We supply electronics and programming kits to schools and clubs, and we handle the returns and spare parts ourselves. For the next school year we need a small three-wheeled smart car that pupils build, program and take apart again.

1. Volume: 2,000 kits a year.
2. Ready to run, it fits a storage tray 180 x 180 mm and 200 mm high, and weighs no more than 600 g with its cells and hand remote.
3. It drives at 0.4 m/s or more on a level floor until the charge runs out, and it turns on the spot.
4. It crosses a 3 mm edge between floor mats, and drives up and down a 5 degree ramp.
5. It follows a dark tape line 15 mm wide on a light floor.
6. It measures the distance to a wall from 0.1 to 2 m, anywhere in the half circle ahead, without turning the car.
7. It shows readings that can be read from above, gives coloured light signals at left and right, and obeys an infrared hand remote and Wi-Fi. It should have a friendly face.
8. It is programmed and charged through USB-C. A 0.5 A port fills it within 12 hours, for two hours of ordinary class use.
9. One switch stops everything that moves, whether USB is plugged in or not.
10. A cell, module or lead put in the wrong way or in the wrong place does no damage.
11. It withstands a hand leaning on the middle of its top with 50 N.
12. Pupils assemble it with ordinary hand tools, without soldering or glue. Cells are changed without tools, and any module can be replaced on its own.
13. It is used in dry classrooms.

## Design

**What a classroom does to it**

Four cases size the car: climbing the ramp, braking without pitching over, a 50 N hand on top, and pupils taking it apart. At the 600 g limit it weighs 5.9 N. The 5 degree ramp takes 0.51 N, rolling about 0.18 N, and reaching 0.68 m/s in 0.5 s another 0.82 N, so 1.5 N in all.

**Turning on the spot**

A steered third wheel needs a linkage and 90 degrees of lock to turn on the spot. Two wheels driven at different speeds, with a trailing castor, do it with no steering parts.

The decks are round, 145 mm across. The axle lies 5 mm behind their centre, so the rim reaches 77.5 mm from the turning point, inside the 80.5 mm of the tyres' outer faces. A square deck of that width would swing its corners past 100 mm.

**Two floors, with the motors underneath**

The control board is 92 mm long and the cell holder 41 mm. Together they fill a 145 mm deck from front to rear, so the head, display and lamps need a second deck.

Motors on top of the lower deck would take the board's room and push the deck down to about 21 mm, too low for a 25 mm castor wheel. Hung beneath, the gearboxes reach 11.25 mm above the axle. The deck's underside sits 12 mm above it, which leaves 0.75 mm.

The cells set the gap between the decks. Each rises 15.5 mm to clear the holder's rear wall, then slides out backwards. With 50 mm between the decks it passes about 2.5 mm under the receiver's plug; with 45 mm it would hit it.

**Wheel drives**

Each 65 mm wheel has a bought 48:1 gearmotor, rated 200 rpm at 6 V, with 0.078 N m at stall and 0.02 N m continuous. Speeding up on the ramp needs 1.5 x 0.0325 / 2 = 0.024 N m per wheel for half a second. Starting against the 3 mm edge needs more: the wheels carry 4.5 N at a lever of 13.6 mm, or 0.031 N m each. On a nearly empty pack, at 4.2 V, the stall torque is still about 0.055 N m. A steady climb needs 0.011 N m.

The hand is harder on the drive than driving is. Pressing straight above the axle, it brings the load on each wheel to (50 + 4.5) / 2 = 27 N. The wheel's centre is 16 mm outside the gearbox, so the acetal shaft bends by 27 x 16 = 430 N mm. Across its flats that is about 42 MPa, against a yield of about 65.

An aluminium block joins each gearbox to the deck, with two M3 screws from above and two through the gearbox. Wave washers keep the upper pair tight on the acrylic.

**Keeping the nose up**

The cells and castor lie at the rear. I estimate the centre of mass at 14 mm behind the axle, which keeps the castor down to about 0.22 g. The controller therefore ramps the wheels over 0.5 s: 0.68 / 0.5 = 1.4 m/s², or 0.14 g.

A harder stop tips the car onto a nylon dome nut under the line board, 3.9 mm above the floor and 37 mm ahead of the axle. A lower nut would tip the car less, but it must pass the 3 mm edge. At the foot of the ramp the floor rises about 3.1 mm beneath it. After the 6 degree dip the line sensors still clear the floor by 4 mm.

**Seeing the line and the walls**

Three reflective sensors at 10 mm pitch suit 15 mm tape: when the line is centred, each outer sensor lies 2.5 mm beyond its edge. They hang about 11 mm above the floor.

One ultrasonic module on a micro servo covers the half circle. Fixed modules would need several units and leave gaps. Its two 16 mm cans become the eyes of a cat's face, 148 mm above the floor. Their fronts stand 40 mm behind the deck's front edge, so a wall at the nose is still beyond the module's 20 mm blind zone.

The head weighs about 15 g at 25 mm radius. Reaching 500 degrees a second in 0.05 s takes 0.002 N m, and the servo is rated 0.05.

**Sheet parts and boards**

At 2,000 a year, with more than twenty openings in each deck, I cut both decks and the servo plate from 3 mm acrylic on a laser. That needs no mould, and acrylic insulates the solder joints above it. The face and the radio's guard are 2 mm acrylic, the face bent once along a hot line. The motor mounts are sawn from flat bar, drilled and tapped.

Under the hand the upper deck spans 107 mm between posts: 50 x 107 / 4 = 1,340 N mm. Across the centre line 97.5 mm of sheet remains, which gives 9 MPa. At the rear end of the servo opening I estimate a peak of 29 MPa, to be tested, against about 70 at break. That end is a full round, since a corner there would start a crack.

The five circuit boards, of four kinds, are FR4, etched, placed and reflowed. Wheels, castor, servo, sonar, display, holder, cells and remote are bought.

**Power and wrong connections**

Two protected 18650 cells give 7.4 V and 2.2 Ah. Each motor is chopped at 1 A, and the 5 V supply takes at most 1.3 A, so the pack gives about 3 A at worst. The plug, fuse and slide switch are all rated 3 A. The battery socket sits under the control board's left edge. Plugged in at the front, the lead would loop about 6 mm past the rim and touch a wall first, and ahead of the fuse a worn lead could short the pack.

Ribs in the holder keep a reversed cell off its contact, and a transistor blocks a reversed pack. The leads have latching plugs. All five-way plugs carry ground on way 1 and 5 V on way 4, so a swapped lead is still powered correctly. A servo's usual three-pin plug would fit reversed or one pin off, so this one has the sonar's four-way latching plug, with 5 V and ground on the same ways as the sonar. The sonar's lead is 220 mm or longer and hangs free behind the servo for the full sweep.

The radio's bare pins would also fit reversed, or only some of them in the socket. A guard plate with a window for the pin header therefore stands 1.5 mm above the socket, and a pin that misses the socket lands on it. Behind the header two screws rise 18.4 mm above the board. A reversed module rests on them, and its pins reach 8.5 mm down. That leaves 18.4 - 8.5 - 8.5 = 1.4 mm between their tips and the 8.5 mm high socket.

**Building it and taking it apart**

The boards arrive with their parts fitted, and the display, motors, servo and cell holder with their leads and plugs. The lower deck takes posts, motors, cell holder, castor, line board and control board, in that order. The upper deck is built separately and stands beside the car while its leads are plugged in. Four screws then hold it down. Wheels and cells go on last.

A gearmotor comes off once its plug, its wheel and two long screws are out. Removing the left mount as well means lifting the control board, which covers one of its screws.

**Check against the brief**

- Volume: suits laser cutting and bought units; not costed.
- Size: met. It is 161 mm wide, 176 mm high and 150 mm long.
- Mass: about 540 g, and up to 600 g with the frame named below; an estimate to be weighed.
- Speed: at 6 V and 70% duty the motors see 4.2 V, or 140 rpm. That is 0.48 m/s, about 0.45 under load; to be tested. Turning on the spot: met.
- Edge and ramp: met for clearance and torque. Full braking downhill adds 0.09 g to 0.14 g and uses up the margin, so the nose may touch its skid. The controller must therefore slow the car over 1 s: 0.07 + 0.09 = 0.16 g, below the 0.18 g at which the castor lifts with the frame on.
- Line: to be tested, since the sensors sit high for their type.
- Walls: the half circle is met, as the head pans 90 degrees to each side; the range is to be tested. Low obstacles close to the car pass under the beam.
- Display, lights, remote, Wi-Fi and face: met. The display faces up, a coloured lamp stands at each side, the infrared receiver looks up through the deck, and the radio has its socket.
- Charging: 16.3 Wh at 2.5 W is 6.5 hours before losses and taper, so I expect about nine. At roughly 0.75 A the pack lasts 2.9 hours. Both are to be tested. Programming through the same socket: met, with the switch on and charge in the cells.
- One switch: met. It cuts the pack off from motors, servo and controller, and USB feeds only the charger.
- Wrong connections: met for cells, missed for the plugs. All keyways are alike, so the receiver's three-way plug, 8 mm wide, enters a 12 mm five-way socket and puts its ground on 5 V. Each kind of plug must get a keyway of its own. The radio's clearances above hold for a level module; how far its pins reach when it tilts on the two screws is to be worked out. Each wrong fit of the radio and the servo plug is still to be tried.
- Hand load: missed on the head, which stands in the middle. There 50 N acts 21 mm ahead of the servo's 4.8 mm acetal spline and gives about 100 MPa. On the deck behind it the worked stresses hold, but the peaks in both decks are to be tested: at the servo opening above, and beside the motor mounts below. The display's glass shouldn't be leaned on either. A fixed steel frame over both must take the hand, clear of the sonar's beam and within the 24 mm of height and about 60 g left. Its legs must stand behind the beam, so how they carry a hand ahead of them is to be worked out. It is to be loaded with 50 N, and the car weighed and braked again: 60 g some 170 mm up lets the castor lift at about 0.18 g instead of 0.22 g.
- Assembly, cell change and replacing single modules: met, though most modules between the decks need the upper deck off first.
- Dry rooms: met; the car is open and unsealed.

The model that follows doesn't have the frame or the separate keyways yet, and the car can't be released without them.

design.py (build123d, millimetres) builds the pieces and their assembly, and ends with product, the parts list, where each made piece names the folder of its shop programs. Its other words: bodies: what moves as one, the first standing still; joins: how the copies of a body hold; joints: a tree, each at 0 in the pose drawn; couples: gears, screws, belts and cables; rolls: how it runs on the floor; cables: drawn only; order: each copy with the way it comes from, and how far; show: about six seconds of the product at work; along: threaded on before the wire is fixed; beside: lies by the product; yearly: how many are made in a year; spec: the ratings, loads, sizes and flows of such a product; drives: what moves each axis; tools: tool points with their payload. Part 1 of 2:

FILE: design.py
"""Three-wheeled smart car: two round decks, two gearmotors, a castor and a panning sonar head. The front is at -y; the car's left is +x."""
import math

from build123d import *


# Fasteners: head diameter, head height, nut across flats, nut height, pitch (ISO 7045, ISO 4032)
METRIC = {1.6: (3.2, 1.3, 3.2, 1.3, 0.35), 2: (4, 1.6, 4, 1.6, 0.4), 3: (5.6, 2.4, 5.5, 2.4, 0.5)}
M3_HOLE, M2_HOLE, M16_HOLE = 3.2, 2.2, 1.8
STANDOFF_AF, POST_AF, THREAD_DEPTH, WASHER_T, SQUARE_NUT_H, DOME_NUT_H = 4.7, 5.5, 10, 0.5, 1.2, 6

# Wheels, bought with the gearmotors
WHEEL_D, TYRE_W, TRACK, AXLE_Y = 65, 25, 136, 5
AXLE_Z = WHEEL_D / 2
TREAD_DEPTH, SHOULDER, TYRE_WALL, BEAD_W, STRETCH = 0.7, 2.5, 2, 2.6, 0.8
BLOCKS, BLOCK_L, CHEVRON, SEAM = 24, 5.8, 2.5, 0.3
INNER_ROW, OUTER_ROW = (1.1, 5.9), (7.7, 11.6)
RIM_D, RIM_W, RIM_WALL, RIB_D, RIB_W = 51, 24, 1.7, 53.4, 1.4
SPOKES, SPOKE_ROOT, SPOKE_TIP, WEB_Z, WEB_T, SPOKE_EDGE, SPOKE_RISE = 5, 14, 5, 7, 1.8, 1.2, 0.8
BOSS_D, BOSS_CORE, BOSS_TOP, DRAFT, HUB_BLEND, LEAD_IN, HUB_PLAY = 9, 5.6, 10.5, 1, 0.6, 1.8, 0.05
LINER_D, LINER_BORE, LINER_W = 58, 49.8, 13

# Decks
DECK_D, DECK_T, DECK_GAP = 145, 3, 50
LOWER_Z = AXLE_Z + 12
LOWER_TOP = LOWER_Z + DECK_T
UPPER_Z = LOWER_TOP + DECK_GAP
UPPER_TOP = UPPER_Z + DECK_T
ARCH_X, ARCH_FRONT = 53.5, -31
ARCH_REAR, ARCH_R = 37.5, 6  # leaves wall round the rear posts' holes
ARC_SLOT_R, ARC_SLOT_W, ARC_SLOT_FROM, ARC_SLOT_TO = 65, 2.5, 16, 54
STRAP_SLOT_X, STRAP_SLOT_Y, STRAP_SLOT_L, STRAP_SLOT_W = 34, 1, 32, 3
LEAD_HOLE_X, LEAD_HOLE_Y, LEAD_HOLE_D = 19, -15, 15  # the five-way plug passes
OPENING_W, OPENING_FRONT, OPENING_REAR, OPENING_R = 14, -18, 14.5, 2.5  # for the servo's case and the sonar's lead
POSTS = [(side * x, y) for x, y in ((49.5, -18), (53.5, 40.5)) for side in (1, -1)]

# TT gearmotor, 48:1
TT_W, TT_T, TT_NOSE, TT_FACE, TT_WALL, TT_SPLIT = 22.5, 18.8, 11.3, -26.3, 1.2, 9.4
TT_SHAFT, TT_FLAT, TT_OUT, TT_HX, TT_HY, TT_LUG, TT_PEG = 5.4, 3.7, 9, 20.5, 17.5, 14.3, -11
TT_CRADLE, TT_CRADLE_T, TT_HOOK, TT_SCREWS = -37.5, 17.4, -33, [(-24.2, 6), (-24.2, -6)]
CAN_D, CAN_FLATS, CAN_END, CAP_END, CAN_WALL, TAB_X, TAB_Y = 20, 15, -46.5, -51.3, 0.6, -48.5, 5.5
MODULE, GEAR_PIN, PIN_D = 0.5, -11.25, 2
STAGES = [(8, 24), (9, 36), (15, 30), (15, 30)]
TT_X = 33.2
MOUNT_T, MOUNT_W, MOUNT_H, MOUNT_PITCH, MOUNT_TAP, MOUNT_DRILL = 6, 14, 25, 8.5, 7, 9
MOUNT_X, MOUNT_Y = TT_X - MOUNT_T / 2, AXLE_Y + TT_HX
MOUNT_HOLES = [LOWER_Z - AXLE_Z + k * TT_HY / 2 for k in (-1, 1)]
MOUNT_SCREWS = [(side * MOUNT_X, MOUNT_Y + k * MOUNT_PITCH / 2) for side in (1, -1) for k in (-1, 1)]

CASTOR_Y, CASTOR_RISE, CASTOR_D, CASTOR_W, TRAIL = 53, 10, 25, 13, 12
CASTOR_PLATE, CASTOR_PITCH, CASTOR_T, RACE_D = (38, 32), (30, 23), 1, 23
CASTOR_H = LOWER_Z - CASTOR_RISE
CASTOR_HOLES = [(i * CASTOR_PITCH[0] / 2, CASTOR_Y + k * CASTOR_PITCH[1] / 2) for i in (1, -1) for k in (1, -1)]
HOLDER_L, HOLDER_W, HOLDER_H, HOLDER_FLOOR, HOLDER_Y, HOLDER_RISE = 77, 41, 20, 2, 56, 4
HOLDER_HOLES = [(-28.5, 0), (28.5, 0)]
CELL_D, CELL_L, CELL_PITCH = 18.4, 68, 20
HOLDER_SIDE, KEY_RIB_PITCH, KEY_RIB_PROUD = 17, 12.4, 0.7
THERMISTOR, THERMISTOR_X = (4, 1.5, 14), -10
HOLDER_Z = LOWER_TOP + HOLDER_RISE
CELL_Z, CELL_TIP = HOLDER_FLOOR + CELL_D / 2, HOLDER_L / 2 - 2.6

# Connectors, all keyed by a latch: JST PH pattern at 2 mm, JST XH pattern at 2.5 mm for the pack, and 2.54 mm for the sonar and the servo
PITCH, PACK_PITCH, HEADER_PITCH, PIN_HOLE, PIN_SQUARE, GRIP = 2, 2.5, 2.54, 1, 0.64, 0.02
WIRE_D, PACK_WIRE_D, THIN_WIRE_D = 1.3, 1.6, 0.8  # 26, 22 and 30 AWG
KINDS = {**{f"{n}-way": (n, PITCH) for n in (2, 3, 4, 5)}, **{f"{n}-way XH": (n, PACK_PITCH) for n in (2, 3)}, "upright": (4, HEADER_PITCH)}  # ways, pitch
MODULE_PINS = [(k * HEADER_PITCH / 2, 0) for k in (-3, -1, 1, 3)]
SOCKET_H, SOCKET_MOUTH, SOCKET_BACK, SOCKET_FLOOR, PLUG_END, PLUG_T = 5.6, -4.4, 3.2, 0.8, -6.6, 4.2

# Control board, in its own coordinates
PCB_T = 1.6
BOARD_W, BOARD_L, BOARD_X, BOARD_Y, BOARD_RISE = 54, 92, 10.5, -22, 8
BOARD_HOLES = [(side * x, y) for x, y in ((23.5, -22.5), (13, 33)) for side in (1, -1)]
SWITCH_AT, BUTTON_AT, USB_AT = (-17.3, -40.3), (-3.6, -40.7), (20, -43.2)
HEADER_AT, RADIO_AT, CAPACITOR_AT, CAPACITOR_H = (12.5, -20.5), (-7.5, 5.8), (-12.5, -33), 5.8
SWITCH_PINS, SWITCH_HOLE, SWITCH_THROW = [(-4.7, 0), (0, 0), (4.7, 0)], 1.6, 2.2
SWITCH_L, SWITCH_W, SWITCH_H, SWITCH_SHEET = 12, 6.6, 6.2, 0.35
GUARD_HOLES, GUARD_SPAN, GUARD_W, GUARD_RISE = [(-6.5, -5), (-6.5, 5)], (-10, 6), 17, 8  # round the radio's header, on the skid's kind of spacer
RADIO_PINS = [(i * HEADER_PITCH / 2, k * HEADER_PITCH / 2) for k in (3, 1, -1, -3) for i in (1, -1)]
USB_LEGS = [(side * 4.32, y) for y in (3.13, -1.05) for side in (1, -1)]
RADIO_RISE, SOCKET_X = 8.5, BOARD_W / 2 - 5.2
PORTS = {"right lamp": (-1, -11.5, 4), "line": (-1, 3, 5), "sonar": (-1, 18.5, 5), "right motor": (-1, 31, 2),  # side, place, ways
         "left lamp": (1, -9, 4), "display": (1, 10.5, 5), "left motor": (1, 22.8, 2), "receiver": (1, 33.1, 3)}  # the row leaves a gap at the front post
SONAR_WAYS, DISPLAY_WAYS = (4, 3, 5, 1), (1, 4, 3, 5)  # the way that each of the module's pins goes to
SERVO_WAYS = (3, 1, 4)  # signal, 5 V and ground in the four-way plug, where the sonar has echo, 5 V and ground
BATTERY_AT, BALANCE_AT = (SOCKET_X, 30), (-SOCKET_X, 36)  # under the board

# Lamps, line sensor, infrared receiver, display
LAMP_X, LAMP_Y, LAMP_TURN, LAMP_D, LAMP_H, LAMP_HOLE, LAMP_DROP = 43.5, -41, 34, 10, 13, 12, 5
LAMP_BOARD_W, LAMP_FRONT, LAMP_REAR, LAMP_SOCKET = 24, -7.5, 29, 23.8
LAMP_SCREWS, LAMP_PINS = [(-8.75, 16.5), (8.75, 16.5)], [(k * 1.1, 0) for k in (-3, -1, 1, 3)]
LINE_W, LINE_Y, LINE_FRONT, LINE_REAR, LINE_DROP, LINE_SOCKET = 30, -41, -19.5, 24, 25, 18.8
LINE_HOLES, SENSORS = [(-8.5, 0), (8.5, 0)], [(k * 10, -13.5) for k in (-1, 0, 1)]
SENSOR_PINS = [(1.27, 2.75), (-1.27, 2.75), (-1.27, -2.75), (1.27, -2.75)]  # TCRT5000: collector, emitter, cathode, anode
SENSOR_CLIPS, CLIP_HOLE, SENSOR_PEG = [(-1.9, 0), (1.9, 0)], 2.5, (-2.45, 4.65)
SKID_Y, SKID_DROP = 9, 8  # a domed nut under the line board, 3.9 above the floor
IR_Y, IR_L, IR_W, IR_HOLES, IR_SOCKET, IR_EYE = 59, 52, 13, [(-23, 0), (23, 0)], (-11, -1), (3, 2)
OLED_Y, OLED_W, OLED_PITCH, OLED_T, OLED_RISE, OLED_SOCKET = 30, 27, 23, 1.2, 3, 12
OLED_HOLES = [(i * OLED_PITCH / 2, OLED_Y + k * OLED_PITCH / 2) for i in (1, -1) for k in (1, -1)]

# Micro servo, 9 g, and its plate
SERVO_L, SERVO_W, SERVO_EARS, EAR_T, EAR_PITCH, SERVO_MID = 22.8, 12.2, 32.3, 2.5, 27.8, -5.3
SERVO_UP, SERVO_DOWN, COLLAR_D, COLLAR_H, SPLINE_D, SPLINE_H, SPLINE_BORE = 6.8, 15.9, 11.6, 4, 4.8, 3, 5.5
HORN_TOP, HORN_T, HORN_REACH, HORN_HOLES, HORN_PILOT = 15, 1.5, 18, (8.6, 11.1, 13.6, 16.1), 1.2
EAR_HOLES = [(0, SERVO_MID + k * EAR_PITCH / 2) for k in (-1, 1)]
PLATE_RISE, PLATE_W, PLATE_FRONT, PLATE_REAR, PLATE_LUG, PLATE_FEET = 8, 21, -22.3, 11.7, 3.3, [(-14, -9), (14, -9)]
PLATE_Z = UPPER_TOP + PLATE_RISE
SERVO_Z = PLATE_Z - EAR_T
HEAD_Z = SERVO_Z + HORN_TOP

# Face: x from the centre line, heights above the foot's underside
FACE_T, FACE_BEND, FACE_Y, FOOT_R, FOOT_FULL = 2, 2, -22, 6, -16
JAW, CHEEK, TEMPLE, EAR_TIP, NOTCH, BROW = (21.4, 14.4), (26.8, 25.8), (24, 34), (18.6, 56.2), (10.4, 42.7), 44
EYE_X, EYE_Z, EYE_D = 12.7, 27, 16.4
WINDOW = [(4.4, 4.6), (7.5, 8.5), (6, 10.4)]
MOUTH = [(0, 6.3), (6.9, 10.4), (6.1, 12), (0, 8.5)]
SONAR_L, SONAR_W, SONAR_T, SONAR_PITCH, SONAR_CAN, SONAR_CAN_H, SONAR_SOCKET = 45.5, 21, 1.2, (42, 17.5), 16, 12, -8.2
SONAR_HOLES = [(i * SONAR_PITCH[0] / 2, k * SONAR_PITCH[1] / 2) for i in (1, -1) for k in (1, -1)]

REMOTE_W, REMOTE_L, REMOTE_T, REMOTE_AT, KEY_D, KEY_PITCH = 40, 86, 6.5, (112, 20), 8.6, (11.3, 10.1)
KEYS = [(i * KEY_PITCH[0], 31.8 - k * KEY_PITCH[1]) for k in range(7) for i in (-1, 0, 1) if i == 0 or k not in (4, 6)]

UP, DOWN = (Align.CENTER, Align.CENTER, Align.MIN), (Align.CENTER, Align.CENTER, Align.MAX)
ABOVE, BELOW, FRONT, REAR = (0, 0, 1), (0, 0, -1), (0, -1, 0), (0, 1, 0)
CUT = Mode.SUBTRACT


def block(x, y, z):
    """A box between the given limits."""
    return Solid.make_box(x[1] - x[0], y[1] - y[0], z[1] - z[0], Plane((x[0], y[0], z[0])))


def mirrored(half):
    return [*half, *((-x, y) for x, y in reversed(half) if x)]


def shifted(points, by):
    return [(x + by[0], y + by[1]) for x, y in points]


def lamp_plane(side):
    return Location((side * LAMP_X, LAMP_Y), side * LAMP_TURN)


# ---------------------------------------------------------------- acrylic

def make_lower_deck():
    with BuildSketch() as arch:  # room for a wheel
        with Locations((ARCH_X, ARCH_FRONT)):
            Rectangle(TYRE_W, ARCH_REAR - ARCH_FRONT, align=Align.MIN)
        for y, radius in ((ARCH_FRONT, 1.5), (ARCH_REAR, ARCH_R)):
            fillet(arch.vertices().sort_by_distance((ARCH_X, y, 0))[0], radius)
    with BuildPart() as deck:
        with BuildSketch():
            Circle(DECK_D / 2)
            add(arch.sketch, mode=CUT)
            add(arch.sketch.mirror(Plane.YZ), mode=CUT)
            for start in (-90 + ARC_SLOT_FROM, -90 - ARC_SLOT_TO):  # curved slots behind the front rim
                with BuildLine(mode=Mode.PRIVATE) as way:
                    CenterArc((0, 0), ARC_SLOT_R, start, ARC_SLOT_TO - ARC_SLOT_FROM)
                SlotArc(way.edge(), ARC_SLOT_W, mode=CUT)
            with Locations((LEAD_HOLE_X, LEAD_HOLE_Y), (-LEAD_HOLE_X, LEAD_HOLE_Y)):
                Circle(LEAD_HOLE_D / 2, mode=CUT)
            with Locations(*POSTS, *shifted(BOARD_HOLES, (BOARD_X, BOARD_Y)), *shifted(LINE_HOLES, (0, LINE_Y))):
                Circle(M3_HOLE / 2, mode=CUT)
            with Locations(*MOUNT_SCREWS, *CASTOR_HOLES, *shifted(HOLDER_HOLES, (0, HOLDER_Y))):
                Circle(M3_HOLE / 2, mode=CUT)
        extrude(amount=DECK_T)
    return deck.part


def make_upper_deck():
    with BuildSketch() as opening:  # the servo's case sinks through and the sonar's lead runs behind it; a full round at mid-span leaves no notch
        with Locations((0, OPENING_FRONT)):
            Rectangle(OPENING_W, OPENING_REAR - OPENING_W / 2 - OPENING_FRONT, align=(Align.CENTER, Align.MIN))
        fillet(opening.vertices().group_by(Axis.Y)[0], OPENING_R)
        with Locations((0, OPENING_REAR - OPENING_W / 2)):
            Circle(OPENING_W / 2)
    with BuildPart() as deck:
        with BuildSketch():
            Circle(DECK_D / 2)
            with Locations((STRAP_SLOT_X, STRAP_SLOT_Y), (-STRAP_SLOT_X, STRAP_SLOT_Y)):
                RectangleRounded(STRAP_SLOT_W, STRAP_SLOT_L, 1, mode=CUT)
            with Locations(lamp_plane(1), lamp_plane(-1)):
                Circle(LAMP_HOLE / 2, mode=CUT)
                with Locations(*LAMP_SCREWS):
                    Circle(M2_HOLE / 2, mode=CUT)
            add(opening.sketch, mode=CUT)
            with Locations((0, OLED_Y + OLED_SOCKET)):  # the display's lead passes, plug first
                RectangleRounded(15, 8, OPENING_R, mode=CUT)
            with Locations((-IR_EYE[0], IR_Y + IR_EYE[1])):  # the infrared receiver looks up through the deck
                RectangleRounded(10, 7, 1.5, mode=CUT)
            with Locations(*POSTS, *PLATE_FEET):
                Circle(M3_HOLE / 2, mode=CUT)
            with Locations(*OLED_HOLES, *shifted(IR_HOLES, (0, IR_Y))):
                Circle(M2_HOLE / 2, mode=CUT)
        extrude(amount=DECK_T)
    return deck.part


def make_servo_plate():
    with BuildPart() as plate:
        with BuildSketch():
            with Locations((0, SERVO_MID)):
                RectangleRounded(PLATE_W, PLATE_REAR - PLATE_FRONT, 1)
            with Locations((0, PLATE_FEET[0][1])):
                SlotCenterToCenter(2 * PLATE_FEET[1][0], 2 * PLATE_LUG)
            with Locations((0, SERVO_MID)):
                Rectangle(SERVO_W + 0.5, SERVO_L + 0.4, mode=CUT)
            with Locations(*PLATE_FEET):
                Circle(M3_HOLE / 2, mode=CUT)
            with Locations(*EAR_HOLES):
                Circle(M2_HOLE / 2, mode=CUT)
        extrude(amount=DECK_T)
    return plate.part


def make_radio_guard():
    """The radio's header passes its window in one place only; the two screws behind it stop a reversed module."""
    with BuildPart() as guard:
        with BuildSketch():
            with Locations((sum(GUARD_SPAN) / 2, 0)):
                RectangleRounded(GUARD_SPAN[1] - GUARD_SPAN[0], GUARD_W, 1)
            Rectangle(5.4, 4 * HEADER_PITCH + 0.4, mode=CUT)
            with Locations(*GUARD_HOLES):
                Circle(M3_HOLE / 2, mode=CUT)
        extrude(amount=FACE_T)
    return guard.part


def face_outline():
    """The upright part of the face, above the bend."""
    low = FACE_T + FACE_BEND
    with BuildSketch() as face:
        with BuildLine():
            Polyline((0, low), (JAW[0], low), JAW)
            ThreePointArc(JAW, CHEEK, TEMPLE)
            Polyline(TEMPLE, EAR_TIP, NOTCH)
            mirror(about=Plane.YZ)
            ThreePointArc(NOTCH, (0, BROW), (-NOTCH[0], NOTCH[1]))
        make_face()
        fillet(face.vertices().group_by(Axis.Y)[-1], 0.9)
        with Locations((0, EYE_Z)):
            with Locations((EYE_X, 0), (-EYE_X, 0)):
                Circle(EYE_D / 2, mode=CUT)
            with PolarLocations(0, 2):  # windows for the crystal and the pins
                Polygon(*mirrored(WINDOW), align=None, mode=CUT)
            with Locations(*SONAR_HOLES):
                Circle(M16_HOLE / 2, mode=CUT)
        Polygon(*mirrored(MOUTH), align=None, mode=CUT)
    return face.sketch


def foot_outline():
    """The part of the face that lies on the horn, behind the bend"""
    start = FACE_Y + FACE_T + FACE_BEND
    with BuildSketch() as foot:
        with Locations((0, (start + FOOT_FULL) / 2)):
            Rectangle(2 * JAW[0], FOOT_FULL - start)
        lean = math.atan2(FOOT_FULL, JAW[0]) + math.acos(FOOT_R / math.hypot(JAW[0], FOOT_FULL))
        Polygon(*mirrored([(JAW[0], FOOT_FULL), (FOOT_R * math.cos(lean), FOOT_R * math.sin(lean))]), align=None)
        Circle(FOOT_R)
        Circle(M2_HOLE / 2, mode=CUT)  # the centre screw clamps face and horn to the spline
        with Locations(*[(0, -r) for r in HORN_HOLES[1::2]]):
            Circle(M16_HOLE / 2, mode=CUT)
    return foot.sketch


def make_face_plate():
    outer = FACE_T + FACE_BEND
    with BuildPart() as face:
        with BuildSketch(Plane.XZ.offset(-FACE_Y)):
            add(face_outline())
        extrude(amount=-FACE_T)
        with BuildSketch(Plane.YZ):  # hot bend
            with Locations((FACE_Y + outer, outer)):
                Circle(outer)
                Circle(FACE_BEND, mode=CUT)
                Rectangle(outer, outer, align=Align.MAX, mode=Mode.INTERSECT)
        extrude(amount=JAW[0], both=True)
        extrude(foot_outline(), FACE_T, dir=(0, 0, 1))
    return face.part


# ---------------------------------------------------------------- motor mounts

def make_motor_mount():
    """Hangs from z = 0"""
    with BuildPart() as mount:
        Box(MOUNT_T, MOUNT_W, MOUNT_H, align=DOWN)
        with GridLocations(0, MOUNT_PITCH, 1, 2):  # tapped M3
            Cylinder(1.5, MOUNT_TAP, align=DOWN, mode=CUT)
            Cylinder(1.25, MOUNT_DRILL, align=DOWN, mode=CUT)
        with BuildSketch(Plane.YZ):  # the TT gearmotor's two holes
            with Locations(*[(0, -z) for z in MOUNT_HOLES]):
                Circle(M3_HOLE / 2)
        extrude(amount=MOUNT_T, both=True, mode=CUT)
    return mount.part


# ---------------------------------------------------------------- bought: wheels

def shaft_section(grow=0.0):
    """The TT gearmotor's shaft, with two flats."""
    with BuildSketch() as section:
        Circle(TT_SHAFT / 2 + grow)
        Rectangle(TT_FLAT + 2 * grow, 2 * TT_SHAFT, mode=Mode.INTERSECT)
    return section.sketch


SHAFT_END = TT_X + TT_T + TT_OUT - TRACK / 2
BOSS_END = SHAFT_END - TT_OUT + 1


def star(reach, inset, z):
    """The spokes' outline out to the given reach, drawn in by the inset."""
    spread = math.tan(math.pi / SPOKES)
    root = SPOKE_ROOT / 2 / spread
    taper = (SPOKE_ROOT - SPOKE_TIP) / 2 / (RIM_D / 2 - RIM_WALL - root)
    notch, half = root - inset / (spread + taper), SPOKE_ROOT / 2 - taper * (reach - root) - inset
    corners = [Vector(x, y).rotate(Axis.Z, 90 + 360 * k / SPOKES) for k in range(SPOKES) for x, y in ((notch, -notch * spread), (reach, -half), (reach, half))]
    with BuildSketch(Plane.XY.offset(z)) as outline:
        Polygon(*corners, align=None)
        fillet(outline.vertices().sort_by_distance((0, 0, 0))[:SPOKES], 1.5 + inset)
    return outline.sketch


def make_hub():
    """About z, which points away from the car."""
    seat, half, slope = RIM_D / 2, RIM_W / 2, math.tan(math.radians(DRAFT))
    bore, rib, top = seat - RIM_WALL - 0.2, half - BEAD_W, WEB_Z + WEB_T
    with BuildPart() as web:  # tapering spokes with raised edges
        extrude(star(bore + 0.7, 0, WEB_Z), WEB_T + SPOKE_RISE, dir=(0, 0, 1))
        recess = extrude(star(bore + 1.5, SPOKE_EDGE, top), 2, dir=(0, 0, 1), mode=Mode.PRIVATE)
        add(recess.fillet(HUB_BLEND, recess.edges().group_by(Axis.Z)[0]), mode=CUT)
        Cylinder(BOSS_CORE / 2 + 0.3, RIM_W, mode=CUT)
    with BuildPart() as hub:
        with BuildSketch(Plane.XZ) as section:  # rim, with a rib behind each bead of the tyre
            outside = [(seat, rib), (RIB_D / 2, rib - 0.2), (RIB_D / 2, rib - RIB_W + 0.2), (seat, rib - RIB_W)]
            Polygon((bore, WEB_Z), (bore + (half + WEB_Z) * slope, -half), (seat - 0.4, -half), (seat, 0.4 - half), *[(r, -z) for r, z in outside],
                    *outside[::-1], (seat, half - 0.4), (seat - 0.4, half), (bore + (half - WEB_Z) * slope, half), align=None)
            Polygon((0, BOSS_END), (BOSS_D / 2 - (WEB_Z - BOSS_END) * slope, BOSS_END), (BOSS_D / 2, WEB_Z), (BOSS_D / 2 - (BOSS_TOP - WEB_Z) * slope, BOSS_TOP),
                    (BOSS_CORE / 2, BOSS_TOP), (BOSS_CORE / 2 - 0.3, SHAFT_END + WEB_T), (0, SHAFT_END + WEB_T), align=None)
            fillet([v for v in section.vertices() if abs(v.X - seat) < 0.01 and abs(v.Y) < rib + 0.01], HUB_BLEND)
        revolve(axis=Axis.Z)
        add(web.part)
        fillet([e for e in hub.edges().filter_by(GeomType.CIRCLE) if abs(e.radius - BOSS_D / 2) < 0.1 and WEB_Z - 0.01 < e.center().Z < top + 0.01], HUB_BLEND)
        with BuildSketch(Plane.XY.offset(BOSS_END)):  # slides onto the TT shaft: its flats drive the wheel, and the screw holds it on
            add(shaft_section(HUB_PLAY / 2))
        extrude(amount=SHAFT_END - BOSS_END, mode=CUT)
        with BuildSketch(Plane.XY.offset(BOSS_END)) as mouth:  # tapering lead-in
            add(shaft_section(0.25))
        with BuildSketch(Plane.XY.offset(BOSS_END + LEAD_IN)) as throat:
            add(shaft_section(HUB_PLAY / 2))
        loft([mouth.sketch, throat.sketch], mode=CUT)
        Hole(M2_HOLE / 2)  # for the screw into the shaft's end
    return hub.part


def tyre_section(radius, bead):
    """The room that the tyre takes out to the given radius: a band of a sphere, with round shoulders."""
    half = TYRE_W / 2
    with BuildSketch(Plane.XZ) as section:
        Circle(radius)
        Polygon((bead, -RIM_W / 2), (bead + 2, -half), (radius + 1, -half), (radius + 1, half), (bead + 2, half), (bead, RIM_W / 2), align=None, mode=Mode.INTERSECT)
        fillet([v for v in section.vertices() if abs(v.Y) > half - 0.01 and v.X > bead + 2.5], SHOULDER - (WHEEL_D / 2 - radius))
    return section.sketch


def make_tyre():
    base, bead, inside = WHEEL_D / 2 - TREAD_DEPTH, RIM_D / 2 - STRETCH, RIM_W / 2 - BEAD_W
    with BuildPart() as tread:  # one pitch: two leaning blocks in the middle, a square one on each shoulder
        for side, shift in ((1, 0), (-1, 1)):
            with BuildSketch(Plane.YZ.offset(base - 3.8)):
                with Locations((shift, 0)):
                    near, far = (side * z for z in INNER_ROW)
                    Polygon(*[(CHEVRON - BLOCK_L / 2, near), (CHEVRON + BLOCK_L / 2, near), (BLOCK_L / 2, far), (-BLOCK_L / 2, far)][::side], align=None)
                    with Locations((0, side * sum(OUTER_ROW) / 2)):
                        Rectangle(BLOCK_L, OUTER_ROW[1] - OUTER_ROW[0])
            extrude(amount=5, dir=(1, 0, 0))
        revolve(tyre_section(WHEEL_D / 2, bead), Axis.Z, mode=Mode.INTERSECT)
    with BuildPart() as tyre:
        revolve(tyre_section(base, bead), Axis.Z)
        with PolarLocations(0, BLOCKS):
            add(tread.part)
        Cylinder(base + SEAM, SEAM)  # the mould's seam, between the rows
        with BuildSketch(Plane.XZ):  # hollow between the beads
            Circle(base - TYRE_WALL)
            with Locations((base, 0)):
                Rectangle(base, 2 * inside, mode=Mode.INTERSECT)
        revolve(axis=Axis.Z, mode=CUT)
    return tyre.part


def make_liner():
    """Foam ring inside the tyre"""
    with BuildPart() as liner:
        Cylinder(LINER_D / 2, LINER_W)
        Hole(LINER_BORE / 2)
    return liner.part


# ---------------------------------------------------------------- circuit boards

def circuit_board(width, front, rear, corner, holes):
    with BuildPart() as board:
        with BuildSketch():
            with Locations((0, (front + rear) / 2)):
                RectangleRounded(width, rear - front, corner)
            for size, places in holes:
                with Locations(*places):
                    Circle(size / 2, mode=CUT)
        extrude(amount=PCB_T)
    return board.part


def make_control_board():
    return circuit_board(BOARD_W, -BOARD_L / 2, BOARD_L / 2, 0.5, [
        (M3_HOLE, BOARD_HOLES + shifted(GUARD_HOLES, RADIO_AT)), (SWITCH_HOLE, shifted(SWITCH_PINS, SWITCH_AT)),
        (PIN_HOLE, shifted(MODULE_PINS, HEADER_AT) + shifted(RADIO_PINS, RADIO_AT))])


def make_lamp_board():
    return circuit_board(LAMP_BOARD_W, LAMP_FRONT, LAMP_REAR, 0.5, [(M2_HOLE, LAMP_SCREWS), (PIN_HOLE, LAMP_PINS)])


def make_line_board():
    return circuit_board(LINE_W, LINE_FRONT, LINE_REAR, 2, [
        (M3_HOLE, [*LINE_HOLES, (0, SKID_Y)]), *((size, shifted(places, at)) for at in SENSORS for size, places in ((PIN_HOLE, [*SENSOR_PINS, SENSOR_PEG]), (CLIP_HOLE, SENSOR_CLIPS)))])


def make_receiver_board():
    return circuit_board(IR_L, -IR_W / 2, IR_W / 2, 2, [(M2_HOLE, IR_HOLES)])


# ---------------------------------------------------------------- bought: parts on the boards (z = 0 is the board's face)

def leads(places, length=PCB_T + 0.8, size=0.6):
    with BuildPart() as pins:
        with Locations(*places):
            Box(size, size, length, align=DOWN)
    return pins.part


def socket_shell(ways, pitch):
    """Its mouth faces -y."""
    half = pitch * (ways - 1) / 2 + 2
    with BuildPart() as shell:
        add(block((-half - 0.5, half + 0.5), (SOCKET_MOUTH, SOCKET_BACK), (0, SOCKET_H)))
        add(block((-half, half), (SOCKET_MOUTH, SOCKET_FLOOR), (0.6, 0.6 + PLUG_T)), mode=CUT)
        with BuildSketch(Plane.XY.offset(PLUG_T)):  # keyway for the latch
            with Locations((0, SOCKET_MOUTH)):
                RectangleRounded(3.2, 7.6, 1)
        extrude(amount=SOCKET_H, mode=CUT)
    return shell.part


def make_socket(ways, pitch):
    """Surface mount, side entry."""
    wall, ear = pitch * (ways - 1) / 2 + 2.5, 1.6 * pitch - 2.5
    with BuildPart() as socket:
        add(socket_shell(ways, pitch))
        with Locations((0, SOCKET_MOUTH + 2.4)), GridLocations(2 * wall + ear, 0, 2, 1):  # ears over the two solder tabs
            Box(ear, 3.6, SOCKET_H - 2, align=UP)
        with Locations((0, SOCKET_BACK + 0.5)), GridLocations(pitch, 0, ways, 1):
            Box(0.5, 1, 0.4, align=UP)
    return socket.part


def make_upright_socket():
    """Top entry; its pins leave the back and go through the board's holes."""
    with BuildPart() as socket:
        add(socket_shell(*KINDS["upright"]))
        with BuildSketch(Plane.XZ.offset(-SOCKET_BACK)):
            with Locations(*shifted(MODULE_PINS, (0, SOCKET_H / 2))):
                Rectangle(PIN_SQUARE, PIN_SQUARE)
        extrude(amount=-2.4)
    return socket.part


def make_plug(ways, pitch):
    half = pitch * (ways - 1) / 2 + 2 + GRIP
    with BuildPart() as plug:
        add(block((-half, half), (PLUG_END, SOCKET_FLOOR), (0.6, 0.6 + PLUG_T)))
        add(block((-half - 0.5, half + 0.5), (PLUG_END, PLUG_END + 0.9), (0.6, 0.6 + PLUG_T)))  # grip
        add(block((-1.3, 1.3), (PLUG_END + 0.5, -1.3), (PLUG_T, SOCKET_H - 0.2)))  # latch, with a rib along it
        add(block((-0.5, 0.5), (PLUG_END + 0.5, -1.3), (PLUG_T, SOCKET_H + 0.3)))
        with BuildSketch(Plane.XZ.offset(-PLUG_END)):
            with Locations((0, 0.6 + PLUG_T / 2)), GridLocations(pitch, 0, ways, 1):
                Rectangle(pitch - 0.5, 2)
        extrude(amount=-1, mode=CUT)
    return plug.part


def make_switch_body():
    with BuildPart() as body:
        Box(SWITCH_L, SWITCH_W - 2 * SWITCH_SHEET, SWITCH_H, align=UP)
        add(block((-2.1 - SWITCH_THROW / 2, 2.1 + SWITCH_THROW / 2), (-1.6, 1.6), (4.2, SWITCH_H)), mode=CUT)
        add(block((-3.6, 3.6), (-1.6, 1.6), (3.2, 4.2)), mode=CUT)
        add(leads(SWITCH_PINS, size=1))
    return body.part


def make_switch_frame():
    """The folded steel cheeks, each with two windows and a notch."""
    with BuildPart() as frame:
        Box(SWITCH_L + 2 * SWITCH_SHEET, SWITCH_W, SWITCH_H - 0.6, align=UP)
        Box(SWITCH_L, SWITCH_W - 2 * SWITCH_SHEET, SWITCH_H, align=UP, mode=CUT)
        with BuildSketch(Plane.XZ):
            with Locations((-3.7, 2.6), (3.7, 2.6)):
                Rectangle(2.6, 1.8)
            SlotOverall(6.6, 1.4, rotation=90)
        extrude(amount=SWITCH_W, both=True, mode=CUT)
    return frame.part


def make_switch_lever():
    with BuildPart() as lever:
        add(block((-2, 2), (-1.5, 1.5), (4.1, 10.2)))
        fillet(lever.edges().filter_by(Axis.Y).group_by(Axis.Z)[-1], 0.8)
        add(block((-2.4, 2.4), (-1.5, 1.5), (3.25, 4.15)))
        with Locations((0, 0, 10.2)), GridLocations(0.9, 0, 3, 1):
            Box(0.35, 3, 0.6, mode=CUT)
    return lever.part


def make_button_body():
    with BuildPart() as body:
        Box(6, 6, 2.8, align=UP)
        with GridLocations(4.5, 7, 2, 2):
            Box(0.7, 1.6, 0.4, align=UP)
        with Locations((0, 0, 2.8)):  # the cover's two tabs, folded down
            Box(1.8, 6.4, 2, align=DOWN)
    return body.part


def make_button_cap():
    with BuildPart() as cap:
        with Locations((0, 0, 2.8)):
            Cylinder(1.6, 1.5, align=UP)
        fillet(cap.edges().sort_by(Axis.Z)[-1], 0.3)
    return cap.part


def make_usb_socket():
    """USB Type-C receptacle, its mouth at -y."""
    with BuildPart() as usb:
        with BuildSketch(Plane.XZ):
            with Locations((0, 1.63)):
                RectangleRounded(8.94, 3.26, 1.3)
        extrude(amount=3.65, both=True)
        with BuildSketch(Plane.XZ.offset(3.65)):
            with Locations((0, 1.63)):
                RectangleRounded(8.34, 2.56, 1)
                Rectangle(6.69, 0.7, mode=CUT)
        extrude(amount=-6.2, mode=CUT)
        with Locations(*USB_LEGS):
            Box(0.3, 1.1, 1.4, align=UP)
        with Locations((0, 1.9, 3.26)), GridLocations(3, 0, 2, 1):  # dimples that hold the insert
            Cone(0.35, 0.6, 0.2, align=DOWN, mode=CUT)
    return usb.part


def make_radio_socket():
    with BuildPart() as socket:
        Box(5, 4 * HEADER_PITCH, RADIO_RISE, align=UP)
        add(leads(RADIO_PINS))
        with Locations(*[(x, y, RADIO_RISE) for x, y in RADIO_PINS]):
            Box(PIN_SQUARE - GRIP, PIN_SQUARE - GRIP, 6.5, align=DOWN, mode=CUT)
    return socket.part


def make_radio():
    """ESP-01S module; its header stands on z = 0."""
    with BuildPart() as radio:
        Box(5, 4 * HEADER_PITCH, 2.5, align=UP)
        add(block((-2.7, 22.1), (-7.2, 7.2), (2.5, 3.5)))
        with Locations(*[(x, y, -6) for x, y in RADIO_PINS]):
            Box(PIN_SQUARE, PIN_SQUARE, 10.3, align=UP)
        add(block((5, 10), (-6, -1), (3.5, 5.2)))  # flash memory
        add(block((5, 10), (0.8, 5.8), (3.5, 4.4)))  # radio chip
        add(block((11.3, 13.8), (1.5, 4.7), (3.5, 4.2)))  # crystal
    return radio.part


def make_capacitor():
    with BuildPart() as capacitor:
        Cylinder(3.15, CAPACITOR_H, align=UP)
        fillet(capacitor.edges().sort_by(Axis.Z)[-1], 0.4)
        Box(6.6, 6.6, 0.9, align=UP)
    return capacitor.part


def make_lamp():
    with BuildPart() as lamp:
        Cylinder(LAMP_D / 2, LAMP_H - LAMP_D / 2, align=UP)
        with Locations((0, 0, LAMP_H - LAMP_D / 2)):
            Sphere(LAMP_D / 2)
        Cylinder(LAMP_D / 2 + 0.5, 2, align=UP)
        add(leads(LAMP_PINS))
    return lamp.part


def make_line_sensor():
    """TCRT5000: a phototransistor and, at the chamfered end, an emitter. Two clips and a peg seat it in the board."""
    with BuildPart() as sensor:
        Box(5.8, 10.2, 6, align=UP)
        chamfer(sensor.edges().filter_by(Axis.Z).group_by(Axis.Y)[0], 1.6)
        with Locations((0, -2.3, 5.5), (0, 2.3, 5.5)):
            Sphere(1.5)
        add(block((-1.9, 1.9), (-0.4, 0.4), (6, 7)))
        add(leads(SENSOR_PINS))
        with Locations(*SENSOR_CLIPS):
            Box(1.2, 1.6, PCB_T + 0.6, align=DOWN)
        with Locations(SENSOR_PEG):
            Cylinder(0.4, 1, align=DOWN)
    return sensor.part


def make_receiver():
    with BuildPart() as eye:
        Box(5, 4, 2.6, align=UP)
        with Locations((0, 0, 2.3)):
            Sphere(1.7)
    return eye.part


# ---------------------------------------------------------------- bought: sonar, display, servo

def make_sonar_board():
    """HC-SR04; z = 0 is the face that carries the transducers."""
    with BuildPart() as board:
        with BuildSketch():
            RectangleRounded(SONAR_L, SONAR_W, 0.5)
            with Locations(*SONAR_HOLES):
                Circle(M16_HOLE / 2, mode=CUT)
        extrude(amount=-SONAR_T)
        with Locations(*shifted(MODULE_PINS, (0, SONAR_SOCKET))):  # the socket's holes, with their solder
            Cone(0.9, 0.6, 0.6, align=UP)
            Cylinder(PIN_HOLE / 2, 2 * SONAR_T, mode=CUT)
    return board.part


def make_sonar_chip():
    with BuildPart() as chip:
        Box(3.9, 8.7, 1.5, align=DOWN)
        with GridLocations(0, 1.27, 1, 7):
            Box(6, 0.4, 0.5, align=DOWN)
    return chip.part


def make_sonar_can():
    with BuildPart() as can:
        Cylinder(SONAR_CAN / 2, SONAR_CAN_H, align=UP)
        fillet(can.edges().sort_by(Axis.Z)[-1], 0.5)
        with Locations((0, 0, SONAR_CAN_H)):
            Hole(6.4, 6)
        with Locations((0, 0, SONAR_CAN_H - 6)):  # radiating cone
            Cone(1, 3.4, 3, align=UP)
    return can.part


def make_sonar_mesh():
    with BuildPart() as mesh:
        with BuildSketch(Plane.XY.offset(SONAR_CAN_H - 0.9)):
            Circle(6.4)
            with Locations(*[(x, y) for x in range(-5, 6) for y in range(-5, 6) if math.hypot(x, y) < 5.7]):
                Rectangle(0.6, 0.6, mode=CUT)
        extrude(amount=0.3)
    return mesh.part


def make_sonar_crystal():
    with BuildPart() as crystal:
        with BuildSketch():
            SlotOverall(10, 3.8)
        extrude(amount=3.5)
        fillet(crystal.edges().group_by(Axis.Z)[-1], 0.4)
        with BuildSketch():
            SlotOverall(10.8, 4.5)
        extrude(amount=0.5)
    return crystal.part


def make_display_board():
    with BuildPart() as board:
        with BuildSketch():
            RectangleRounded(OLED_W, OLED_W, 1)
            with GridLocations(OLED_PITCH, OLED_PITCH, 2, 2):
                Circle(M2_HOLE / 2, mode=CUT)
            with Locations(*shifted(MODULE_PINS, (0, OLED_SOCKET))):
                Circle(PIN_HOLE / 2, mode=CUT)
        extrude(amount=OLED_T)
    return board.part


def make_display_glass():
    with BuildPart() as glass:
        add(block((-13.2, 13.2), (-9.2, 9.2), (OLED_T, OLED_T + 0.9)))
        add(block((-13.2, 13.2), (-5.6, 9.2), (OLED_T + 0.9, OLED_T + 1.6)))
        add(block((-6, 6), (-13.4, -9.2), (OLED_T, OLED_T + 0.5)))  # flat cable
    return glass.part


def make_servo_case():
    """The ears' underside is z = 0 and the output is the z axis; the long end points to -y."""
    with BuildPart() as case:
        with BuildSketch(Plane.XY.offset(-SERVO_DOWN)):
            with Locations((0, SERVO_MID)):
                RectangleRounded(SERVO_W, SERVO_L, 0.6)
        extrude(amount=SERVO_UP + SERVO_DOWN)
        for z in (-1.5, -10.2):  # seams between lid, middle and floor
            with BuildSketch(Plane.XY.offset(z)):
                with Locations((0, SERVO_MID)):
                    Rectangle(SERVO_W + 1, SERVO_L + 1)
                    Rectangle(SERVO_W - 0.5, SERVO_L - 0.5, mode=CUT)
            extrude(amount=0.25, mode=CUT)
        with BuildSketch():
            with Locations((0, SERVO_MID)):
                RectangleRounded(SERVO_W, SERVO_EARS, 1)
            with Locations(*EAR_HOLES):
                Circle(1.05, mode=CUT)
            with Locations((0, SERVO_MID)), GridLocations(0, SERVO_EARS - 1.5, 1, 2):
                Rectangle(1.1, 2, mode=CUT)
        extrude(amount=EAR_T)
        with BuildSketch(Plane.XY.offset(SERVO_UP)):  # covers of the output gear and of the gear before it
            Circle(COLLAR_D / 2)
            with Locations((0, -4)):
                SlotOverall(10.8, 5.6, rotation=90)
        extrude(amount=COLLAR_H)
        with Locations((0, 0, SERVO_UP + COLLAR_H)):
            Hole(SPLINE_D / 2 + 0.05, 3)
        with Locations((0, 0, SERVO_UP + COLLAR_H - 3)):
            Cylinder(4, 1.1, align=DOWN, mode=CUT)
        with Locations((0, SERVO_MID + SERVO_L / 2, 4 - SERVO_DOWN)):  # where the lead comes out
            Box(4.4, 2, 1.8, mode=CUT)
    return case.part


def make_servo_output():
    top = SERVO_UP + COLLAR_H + SPLINE_H
    with BuildPart() as output:
        with Locations((0, 0, top)):
            Cylinder(SPLINE_D / 2, SPLINE_H + 3.05, align=DOWN)
            with Locations((0, 0, -SPLINE_H - 3.05)):
                Cylinder(3.9, 1, align=DOWN)
            with PolarLocations(SPLINE_D / 2, 20):
                Box(0.4, 0.3, SPLINE_H - 0.5, align=DOWN, mode=CUT)
            Hole(1, SPLINE_BORE)
    return output.part


def make_servo_horn():
    top = SERVO_UP + COLLAR_H + SPLINE_H
    with BuildPart() as horn:
        with BuildSketch(Plane.XY.offset(HORN_TOP - HORN_T)):
            Polygon(*mirrored([(2, 2 - HORN_REACH), (3, 0)]), align=None)
            with Locations((0, 2 - HORN_REACH)):
                Circle(2)
            with Locations(*[(0, -r) for r in HORN_HOLES]):
                Circle(HORN_PILOT / 2, mode=CUT)
        extrude(amount=HORN_T, dir=(0, 0, 1))
        with Locations((0, 0, HORN_TOP)):
            Cylinder(3.6, HORN_TOP - top + SPLINE_H - 0.5, align=DOWN)
            Hole(M2_HOLE / 2)
        with Locations((0, 0, top)):  # splined seat
            Cylinder(SPLINE_D / 2, SPLINE_H, align=DOWN, mode=CUT)
            with PolarLocations(SPLINE_D / 2, 20):
                Box(0.4, 0.3, SPLINE_H - 0.5, align=DOWN)
    return horn.part


# ---------------------------------------------------------------- bought: gearmotor (the output is the z axis, the motor lies at -x)

MOTOR_AXIS = Plane.YZ.shift_origin((0, 0, TT_T / 2))


def gear_outline(teeth, shift=0.0, turn=0.0):
    """Involute teeth of 20 degrees, with backlash; one tooth points along x unless it is turned by so many pitches."""
    pitch, angle = MODULE * teeth / 2, math.radians(20)
    base, tip, root = pitch * math.cos(angle), pitch + MODULE * (0.9 + shift), pitch - MODULE * (1.25 - shift)
    involute = lambda r: math.tan(math.acos(base / max(r, base))) - math.acos(base / max(r, base))
    half = lambda r: (math.pi / 2 + 2 * shift * math.tan(angle) - 0.16) / teeth + involute(pitch) - involute(r)
    with BuildSketch() as gear:
        with BuildLine():
            for k in range(teeth):
                mid = 2 * math.pi * (k + turn) / teeth
                at = lambda r, side, more=0: (r * math.cos(mid + side * half(r) + more), r * math.sin(mid + side * half(r) + more))
                for side in (-1, 1):
                    ThreePointArc(at(root, side), at((root + tip) / 2, side), at(tip, side))
                Line(at(tip, -1), at(tip, 1))
                Line(at(root, 1), at(root, -1, 2 * math.pi / teeth))
        make_face()
    return gear.sketch


def can_section(grow=0.0):
    with BuildSketch() as section:
        Circle(CAN_D / 2 + grow)
        Rectangle(2 * CAN_D, CAN_FLATS + 2 * grow, mode=Mode.INTERSECT)
    return section.sketch


def gearbox_half(low, high):
    with BuildPart() as case:
        add(block((TT_FACE, TT_NOSE), (-TT_W / 2, TT_W / 2), (0, TT_T)))
        fillet(case.edges().filter_by(Axis.Z).group_by(Axis.X)[-1], 5)
        chamfer(case.faces().sort_by(Axis.Z)[-1].edges() + case.faces().sort_by(Axis.Z)[0].edges(), 0.5)
        with BuildSketch(MOTOR_AXIS.offset(TT_FACE)):  # cradle of the motor
            Circle(TT_W / 2 - 0.1)
            Rectangle(TT_W, TT_CRADLE_T, mode=Mode.INTERSECT)
            add(can_section(), mode=CUT)
        extrude(amount=TT_CRADLE - TT_FACE)
        for z in (0, TT_T - 0.7):  # hooks for the strap
            add(block((TT_HOOK - 1, TT_HOOK + 1), (-2.5, 2.5), (z, z + 0.7)))
        with BuildSketch(Plane.XY.offset(TT_SPLIT - 1.5)):  # front lug
            with Locations((TT_LUG - 1.6, 0)):
                RectangleRounded(8.6, 5.4, 1.5)
            with Locations((TT_LUG, 0)):
                Circle(1.5, mode=CUT)
        extrude(amount=3)
        with BuildSketch(Plane.XY.offset(TT_WALL)):  # room for the gears
            with Locations((-6, 0)):
                RectangleRounded(2 * (TT_NOSE - TT_WALL + 6), TT_W - 2 * TT_WALL, 3.8)
            with Locations((-TT_HX, 0)), GridLocations(0, TT_HY, 1, 2):
                Circle(2.5, mode=CUT)
        extrude(amount=TT_T - 2 * TT_WALL, mode=CUT)
        Cylinder(4, 8.2, align=UP)  # bearing of the output shaft
        with Locations((GEAR_PIN, 0, 0.5)):
            Cylinder(2.2, 4.3, align=UP)
            Cylinder(PIN_D / 2, TT_T - 1, align=UP, mode=CUT)
        with Locations((TT_PEG, 0)):
            Cylinder(2, 2, align=DOWN)
        Hole(TT_SHAFT / 2 + 0.05)
        with Locations((-TT_HX, 0)), GridLocations(0, TT_HY, 1, 2):
            Hole(1.55)
        with Locations(*[(x, y, TT_T) for x, y in TT_SCREWS]):
            CounterBoreHole(0.8, 1.65, 1.6, 15)
        with BuildSketch(MOTOR_AXIS.offset(TT_FACE)):
            Circle(3.05)
        extrude(amount=4.5, mode=CUT)
        add(block((TT_CRADLE, 2 * TT_LUG), (-TT_W, TT_W), (low, high)), mode=Mode.INTERSECT)
    return case.part


def make_gearbox_base():
    return gearbox_half(-2, TT_SPLIT)


def make_gearbox_lid():
    return gearbox_half(TT_SPLIT, TT_T)


def make_gear_pin():
    with BuildPart() as pin:
        with Locations((GEAR_PIN, 0, 0.5)):
            Cylinder(PIN_D / 2, TT_T - 1, align=UP)
    return pin.part


def make_crown_gear():
    teeth = STAGES[0][1]
    with BuildPart() as gear:
        with Locations((0, 0, 4.9)):
            Cylinder(7, 1.7, align=UP)
        with BuildSketch(Plane.YZ.offset(MODULE * teeth / 2 - 0.2), mode=Mode.PRIVATE) as flank:
            Polygon(*mirrored([(0.42, 6.6), (0.1, 7.7)]), align=None)
        tooth = extrude(flank.sketch, 1, dir=(1, 0, 0), mode=Mode.PRIVATE)
        with PolarLocations(0, teeth, start_angle=180 / teeth):
            add(tooth)
        with BuildSketch(Plane.XY.offset(6.6)):
            add(gear_outline(STAGES[1][0], 0.4))
        extrude(amount=3.9)
        with Locations((0, 0, 10.5)):
            Cylinder(1.8, 1.6, align=UP)
        Hole(PIN_D / 2 + 0.04)
    return gear.part


def make_second_gear():
    with BuildPart() as gear:
        with BuildSketch(Plane.XY.offset(8.3)):
            add(gear_outline(STAGES[1][1], -0.4, 0.5))
        extrude(amount=2)
        with BuildSketch(Plane.XY.offset(10.3)):
            add(gear_outline(STAGES[2][0], 0.2))
        extrude(amount=4.2)
        Hole(TT_SHAFT / 2 + 0.04)
    return gear.part


def make_third_gear():
    with BuildPart() as gear:
        with BuildSketch(Plane.XY.offset(12.2)):
            add(gear_outline(STAGES[2][1], -0.2))
        extrude(amount=2)
        with BuildSketch(Plane.XY.offset(14.2)):
            add(gear_outline(STAGES[3][0], 0.2))
        extrude(amount=3.3)
        Hole(PIN_D / 2 + 0.04)
    return gear.part


def make_output_shaft():
    with BuildPart() as shaft:
        with BuildSketch(Plane.XY.offset(-TT_OUT)):
            add(shaft_section())
        extrude(amount=TT_T + 2 * TT_OUT)
        Cylinder(TT_SHAFT / 2, TT_T + 0.5, align=UP)
        with Locations((0, 0, TT_T + TT_OUT)):  # pilot hole for the wheel's screw
            Hole(0.75, 8)
        with BuildSketch(Plane.XY.offset(14.6)):
            add(gear_outline(STAGES[3][1], -0.2, 0.5))
        extrude(amount=2.9)
    return shaft.part

def make_motor_can():
    with BuildPart() as can:
        with BuildSketch(MOTOR_AXIS.offset(TT_FACE)):
            add(can_section())
        extrude(amount=CAN_END - TT_FACE)
        with BuildSketch(MOTOR_AXIS.offset(TT_FACE - CAN_WALL)):
            add(can_section(-CAN_WALL))
        extrude(amount=CAN_END - TT_FACE, mode=CUT)
        with BuildSketch(MOTOR_AXIS.offset(TT_FACE)):  # front bearing
            Circle(3)
        extrude(amount=1.6)
        with BuildSketch(MOTOR_AXIS.offset(TT_FACE)):
            Circle(1.03)
        extrude(amount=2, both=True, mode=CUT)
    return can.part


def make_motor_magnet():
    """About the motor's axis, which is x."""
    with BuildPart() as magnet:
        with BuildSketch(Plane.YZ.offset(TT_FACE - 2.5)):
            add(can_section(-CAN_WALL))
            Circle(6.6, mode=CUT)
            with Locations((CAN_D / 2 + 3.5, 0)):
                Rectangle(CAN_D, CAN_D, mode=Mode.INTERSECT)
        extrude(amount=-13)
    return magnet.part


def make_motor_cap():
    with BuildPart() as cap:
        with BuildSketch(MOTOR_AXIS.offset(CAN_END)):
            add(can_section())
        extrude(amount=CAP_END - CAN_END)
        with BuildSketch(MOTOR_AXIS.offset(CAP_END)):  # rear bearing
            Circle(5)
        extrude(amount=-1)
        with BuildSketch(MOTOR_AXIS.offset(CAN_END)):
            add(can_section(-1))
        extrude(amount=CAP_END - CAN_END + 1.2, mode=CUT)
        with BuildSketch(MOTOR_AXIS.offset(CAN_END)):
            Circle(1.03)
        extrude(amount=CAP_END - CAN_END - 0.4, mode=CUT)
        for side in (1, -1):
            add(block((TAB_X - 1, TAB_X + 1), (side * TAB_Y - 0.15, side * TAB_Y + 0.15), (0, 4)), mode=CUT)
    return cap.part


def make_motor_brush():
    """A solder tab and the leaf that bears on the commutator, about the plane x = 0."""
    with BuildPart() as brush:
        with BuildSketch(Plane.YZ):
            Polygon((TAB_Y - 0.15, 0.2), (TAB_Y + 0.15, 0.2), (TAB_Y + 0.15, 5.15), (2.1, 7.6), (2.1, 11), (1.8, 11), (1.8, 7.4), (TAB_Y - 0.15, 5), align=None)
        extrude(amount=1, both=True)
    return brush.part


def make_motor_rotor():
    with BuildPart() as rotor:
        with BuildSketch(MOTOR_AXIS.offset(TT_FACE - 4.5)):  # three laminated poles
            Circle(6.2)
            Circle(5.2, mode=CUT)
            with PolarLocations(5.7, 3, start_angle=60):
                Rectangle(2, 1.8, mode=CUT)
            with PolarLocations(2.8, 3):
                Rectangle(5.4, 1.6)
            Circle(1.8)
        extrude(amount=-9)
        for start, end, radius in ((CAP_END - 0.3, GEAR_PIN - 4, 1), (CAP_END + 1.3, CAN_END + 2, 1.8), (TT_FACE - 2, TT_FACE - CAN_WALL - 0.1, 1.8)):  # shaft, commutator, collar
            with BuildSketch(MOTOR_AXIS.offset(start)):
                Circle(radius)
            extrude(amount=end - start)
    return rotor.part


def make_motor_coil():
    """About the motor's axis, which is x."""
    with BuildPart() as coil:
        with BuildSketch(Plane.XZ.offset(-2)):
            with Locations((TT_FACE - 9, 0)):
                RectangleRounded(12.4, 4.6, 1.8)
                Rectangle(9, 1.6, mode=CUT)
        extrude(amount=-2.5)
    return coil.part


def make_motor_pinion():
    with BuildPart() as pinion:
        with BuildSketch(MOTOR_AXIS.offset(GEAR_PIN - 8)):
            add(gear_outline(STAGES[0][0]))
            Circle(1, mode=CUT)
        extrude(amount=4)
    return pinion.part


def make_motor_strap():
    with BuildPart() as strap:
        add(block((CAP_END - 1.7, TT_HOOK + 3), (-4, 4), (0, TT_T)))
        fillet(strap.edges().filter_by(Axis.Y).group_by(Axis.X)[0], 2)
        add(block((CAP_END - 1, TT_HOOK + 3), (-4, 4), (0.7, TT_T - 0.7)), mode=CUT)
        add(block((TT_HOOK - 1.2, TT_HOOK + 1), (-2.6, 2.6), (0, TT_T)), mode=CUT)
    return strap.part


# ---------------------------------------------------------------- bought: castor and cells

CASTOR_AXLE = Plane.YZ.shift_origin((0, TRAIL, CASTOR_D / 2 - CASTOR_H))


def make_castor_plate():
    with BuildPart() as plate:
        with BuildSketch():
            RectangleRounded(*CASTOR_PLATE, 4)
            with GridLocations(*CASTOR_PITCH, 2, 2):
                Circle(1.7, mode=CUT)
        extrude(amount=-CASTOR_T)
        with Locations((0, 0, -CASTOR_T)):  # upper ball race and king pin
            Cone(RACE_D / 2 - 1.5, RACE_D / 2, 2, align=DOWN)
            Cylinder(2.5, 5.2, align=DOWN)
        with Locations((0, 0, -6.1)):
            Cone(3, 4, 1, align=DOWN)
    return plate.part


def make_castor_fork():
    half = CASTOR_W / 2 + 1
    with BuildPart() as fork:
        with BuildSketch(Plane.YZ):
            with BuildLine():
                axle = CASTOR_D / 2 - CASTOR_H
                Polyline((TRAIL - 2.8, axle - 2.8), (-7, -7.5), (-7, -5), (8, -5), (TRAIL + 3.9, axle + 0.8))
                ThreePointArc((TRAIL + 3.9, axle + 0.8), (TRAIL + 2, axle - 3.5), (TRAIL - 2.8, axle - 2.8))
            make_face()
        extrude(amount=half + CASTOR_T, both=True)
        add(block((-half, half), (-CASTOR_D, CASTOR_D), (-CASTOR_H, -6)), mode=CUT)
        with Locations((0, 0, -3.1)):  # lower ball race
            Cylinder(RACE_D / 2, 2.9, align=DOWN)
        Hole(2.55)
        with BuildSketch(CASTOR_AXLE):
            Circle(2)
        extrude(amount=half, both=True)
        for side in (1, -1):  # riveted ends of the axle
            with BuildSketch(CASTOR_AXLE.offset(side * (half + CASTOR_T))):
                Circle(3)
            extrude(amount=side)
    return fork.part


def make_castor_wheel():
    with BuildPart() as wheel:
        with BuildSketch(CASTOR_AXLE):
            Circle(CASTOR_D / 2)
        extrude(amount=CASTOR_W / 2, both=True)
        fillet(wheel.edges().filter_by(GeomType.CIRCLE), 2)
        with BuildSketch(CASTOR_AXLE):
            Circle(4)
        extrude(amount=CASTOR_W / 2 + 0.8, both=True)
        with BuildSketch(CASTOR_AXLE):
            Circle(2.1)
        extrude(amount=CASTOR_W, both=True, mode=CUT)
    return wheel.part


def make_holder_tray():
    with BuildPart() as tray:
        with BuildSketch():
            RectangleRounded(HOLDER_L, HOLDER_W, 1)
        extrude(amount=HOLDER_H)
        with Locations((0, 0, HOLDER_FLOOR)), GridLocations(0, CELL_PITCH, 1, 2):
            Box(HOLDER_L - 3, CELL_D + 0.6, HOLDER_H, align=UP, mode=CUT)
        with Locations((0, 0, HOLDER_H)):  # room for fingers
            Box(HOLDER_L / 2, 2 * HOLDER_W, HOLDER_H, mode=CUT)
            Box(HOLDER_L - 3, 2 * HOLDER_W, 2 * (HOLDER_H - HOLDER_SIDE), mode=CUT)
        with BuildSketch(Plane.YZ.offset(HOLDER_L / 4), mode=Mode.PRIVATE) as lips:  # lips that snap over the cells
            with Locations((0, HOLDER_SIDE - 1.7)), GridLocations(CELL_PITCH, 0, 2, 1), PolarLocations(CELL_D / 2 + 0.3, 2):
                Polygon((0, -1.7), (0, 1.7), (-0.8, 0.3), (-0.8, -0.3), align=None)
        with PolarLocations(0, 2):
            add(extrude(lips.sketch, 5, dir=(1, 0, 0), mode=Mode.PRIVATE))
        with PolarLocations(0, 2), Locations((CELL_TIP - KEY_RIB_PROUD, -CELL_PITCH / 2)), GridLocations(0, KEY_RIB_PITCH, 1, 2):  # a cell's button passes between these ribs; its flat end stops short of the plus contact
            Box(2, 2, HOLDER_SIDE, align=(Align.MIN, Align.CENTER, Align.MIN))
        with Locations((THERMISTOR_X, 0)):
            Box(*(size - GRIP for size in THERMISTOR), align=UP, mode=CUT)
        with Locations(*[(x, y, HOLDER_FLOOR) for x, y in HOLDER_HOLES]):
            CounterSinkHole(M3_HOLE / 2, 3.36, counter_sink_angle=90)
            Cylinder(3.6, HOLDER_H, align=UP, mode=CUT)
        with BuildSketch(Plane.YZ):  # the leads pass through the end walls
            with Locations((0, CELL_Z)), GridLocations(CELL_PITCH, 0, 2, 1):
                Circle(1)
        extrude(amount=HOLDER_L, both=True, mode=CUT)
    return tray.part


def make_holder_contact():
    """The plus contact; x = 0 is the tray's end wall."""
    with BuildPart() as contact:
        add(block((-0.4, 0), (-5, 5), (-6, 6)))
        with BuildSketch(Plane.YZ):
            Circle(3)
        extrude(amount=CELL_TIP - HOLDER_L / 2 + 1.5)
    return contact.part


def make_holder_spring():
    length = HOLDER_L / 2 - 1.5 + CELL_TIP - CELL_L + 0.3
    with BuildPart() as spring:
        with BuildLine() as wire:
            Helix(pitch=(length - 0.8) / 3, height=length - 0.8, radius=5, center=(0.45, 0, 0), direction=(1, 0, 0), cone_angle=-33)
        with BuildSketch(Plane(wire.line @ 0, z_dir=wire.line % 0)):
            Circle(0.35)
        sweep(path=wire.line, is_frenet=True)
        add(block((0, 0.45), (-6, 6), (-6, 6)))
    return spring.part


def make_thermistor():
    """Its flat head stands in the tray's floor and reaches up between the two cells."""
    with BuildPart() as thermistor:
        Box(*THERMISTOR, align=UP)
        chamfer(thermistor.edges().group_by(Axis.Z)[-1], 0.5)
    return thermistor.part


def make_cell():
    with BuildPart() as cell:
        Cylinder(CELL_D / 2, CELL_L - 1.2, align=UP)
        fillet(cell.edges().filter_by(GeomType.CIRCLE), 0.5)
        Cylinder(3.3, CELL_L, align=UP)
    return cell.part


# ---------------------------------------------------------------- bought: remote control

def key_openings(grow=0.0):
    with BuildSketch() as openings:
        with Locations(*KEYS[:12]):
            Circle(KEY_D / 2 + grow)
        with Locations(KEYS[14]):
            SlotCenterToCenter(2 * KEY_PITCH[0], KEY_D + 1 + 2 * grow)
            SlotCenterToCenter(2 * KEY_PITCH[1], KEY_D + 1 + 2 * grow, rotation=90)
    return openings.sketch
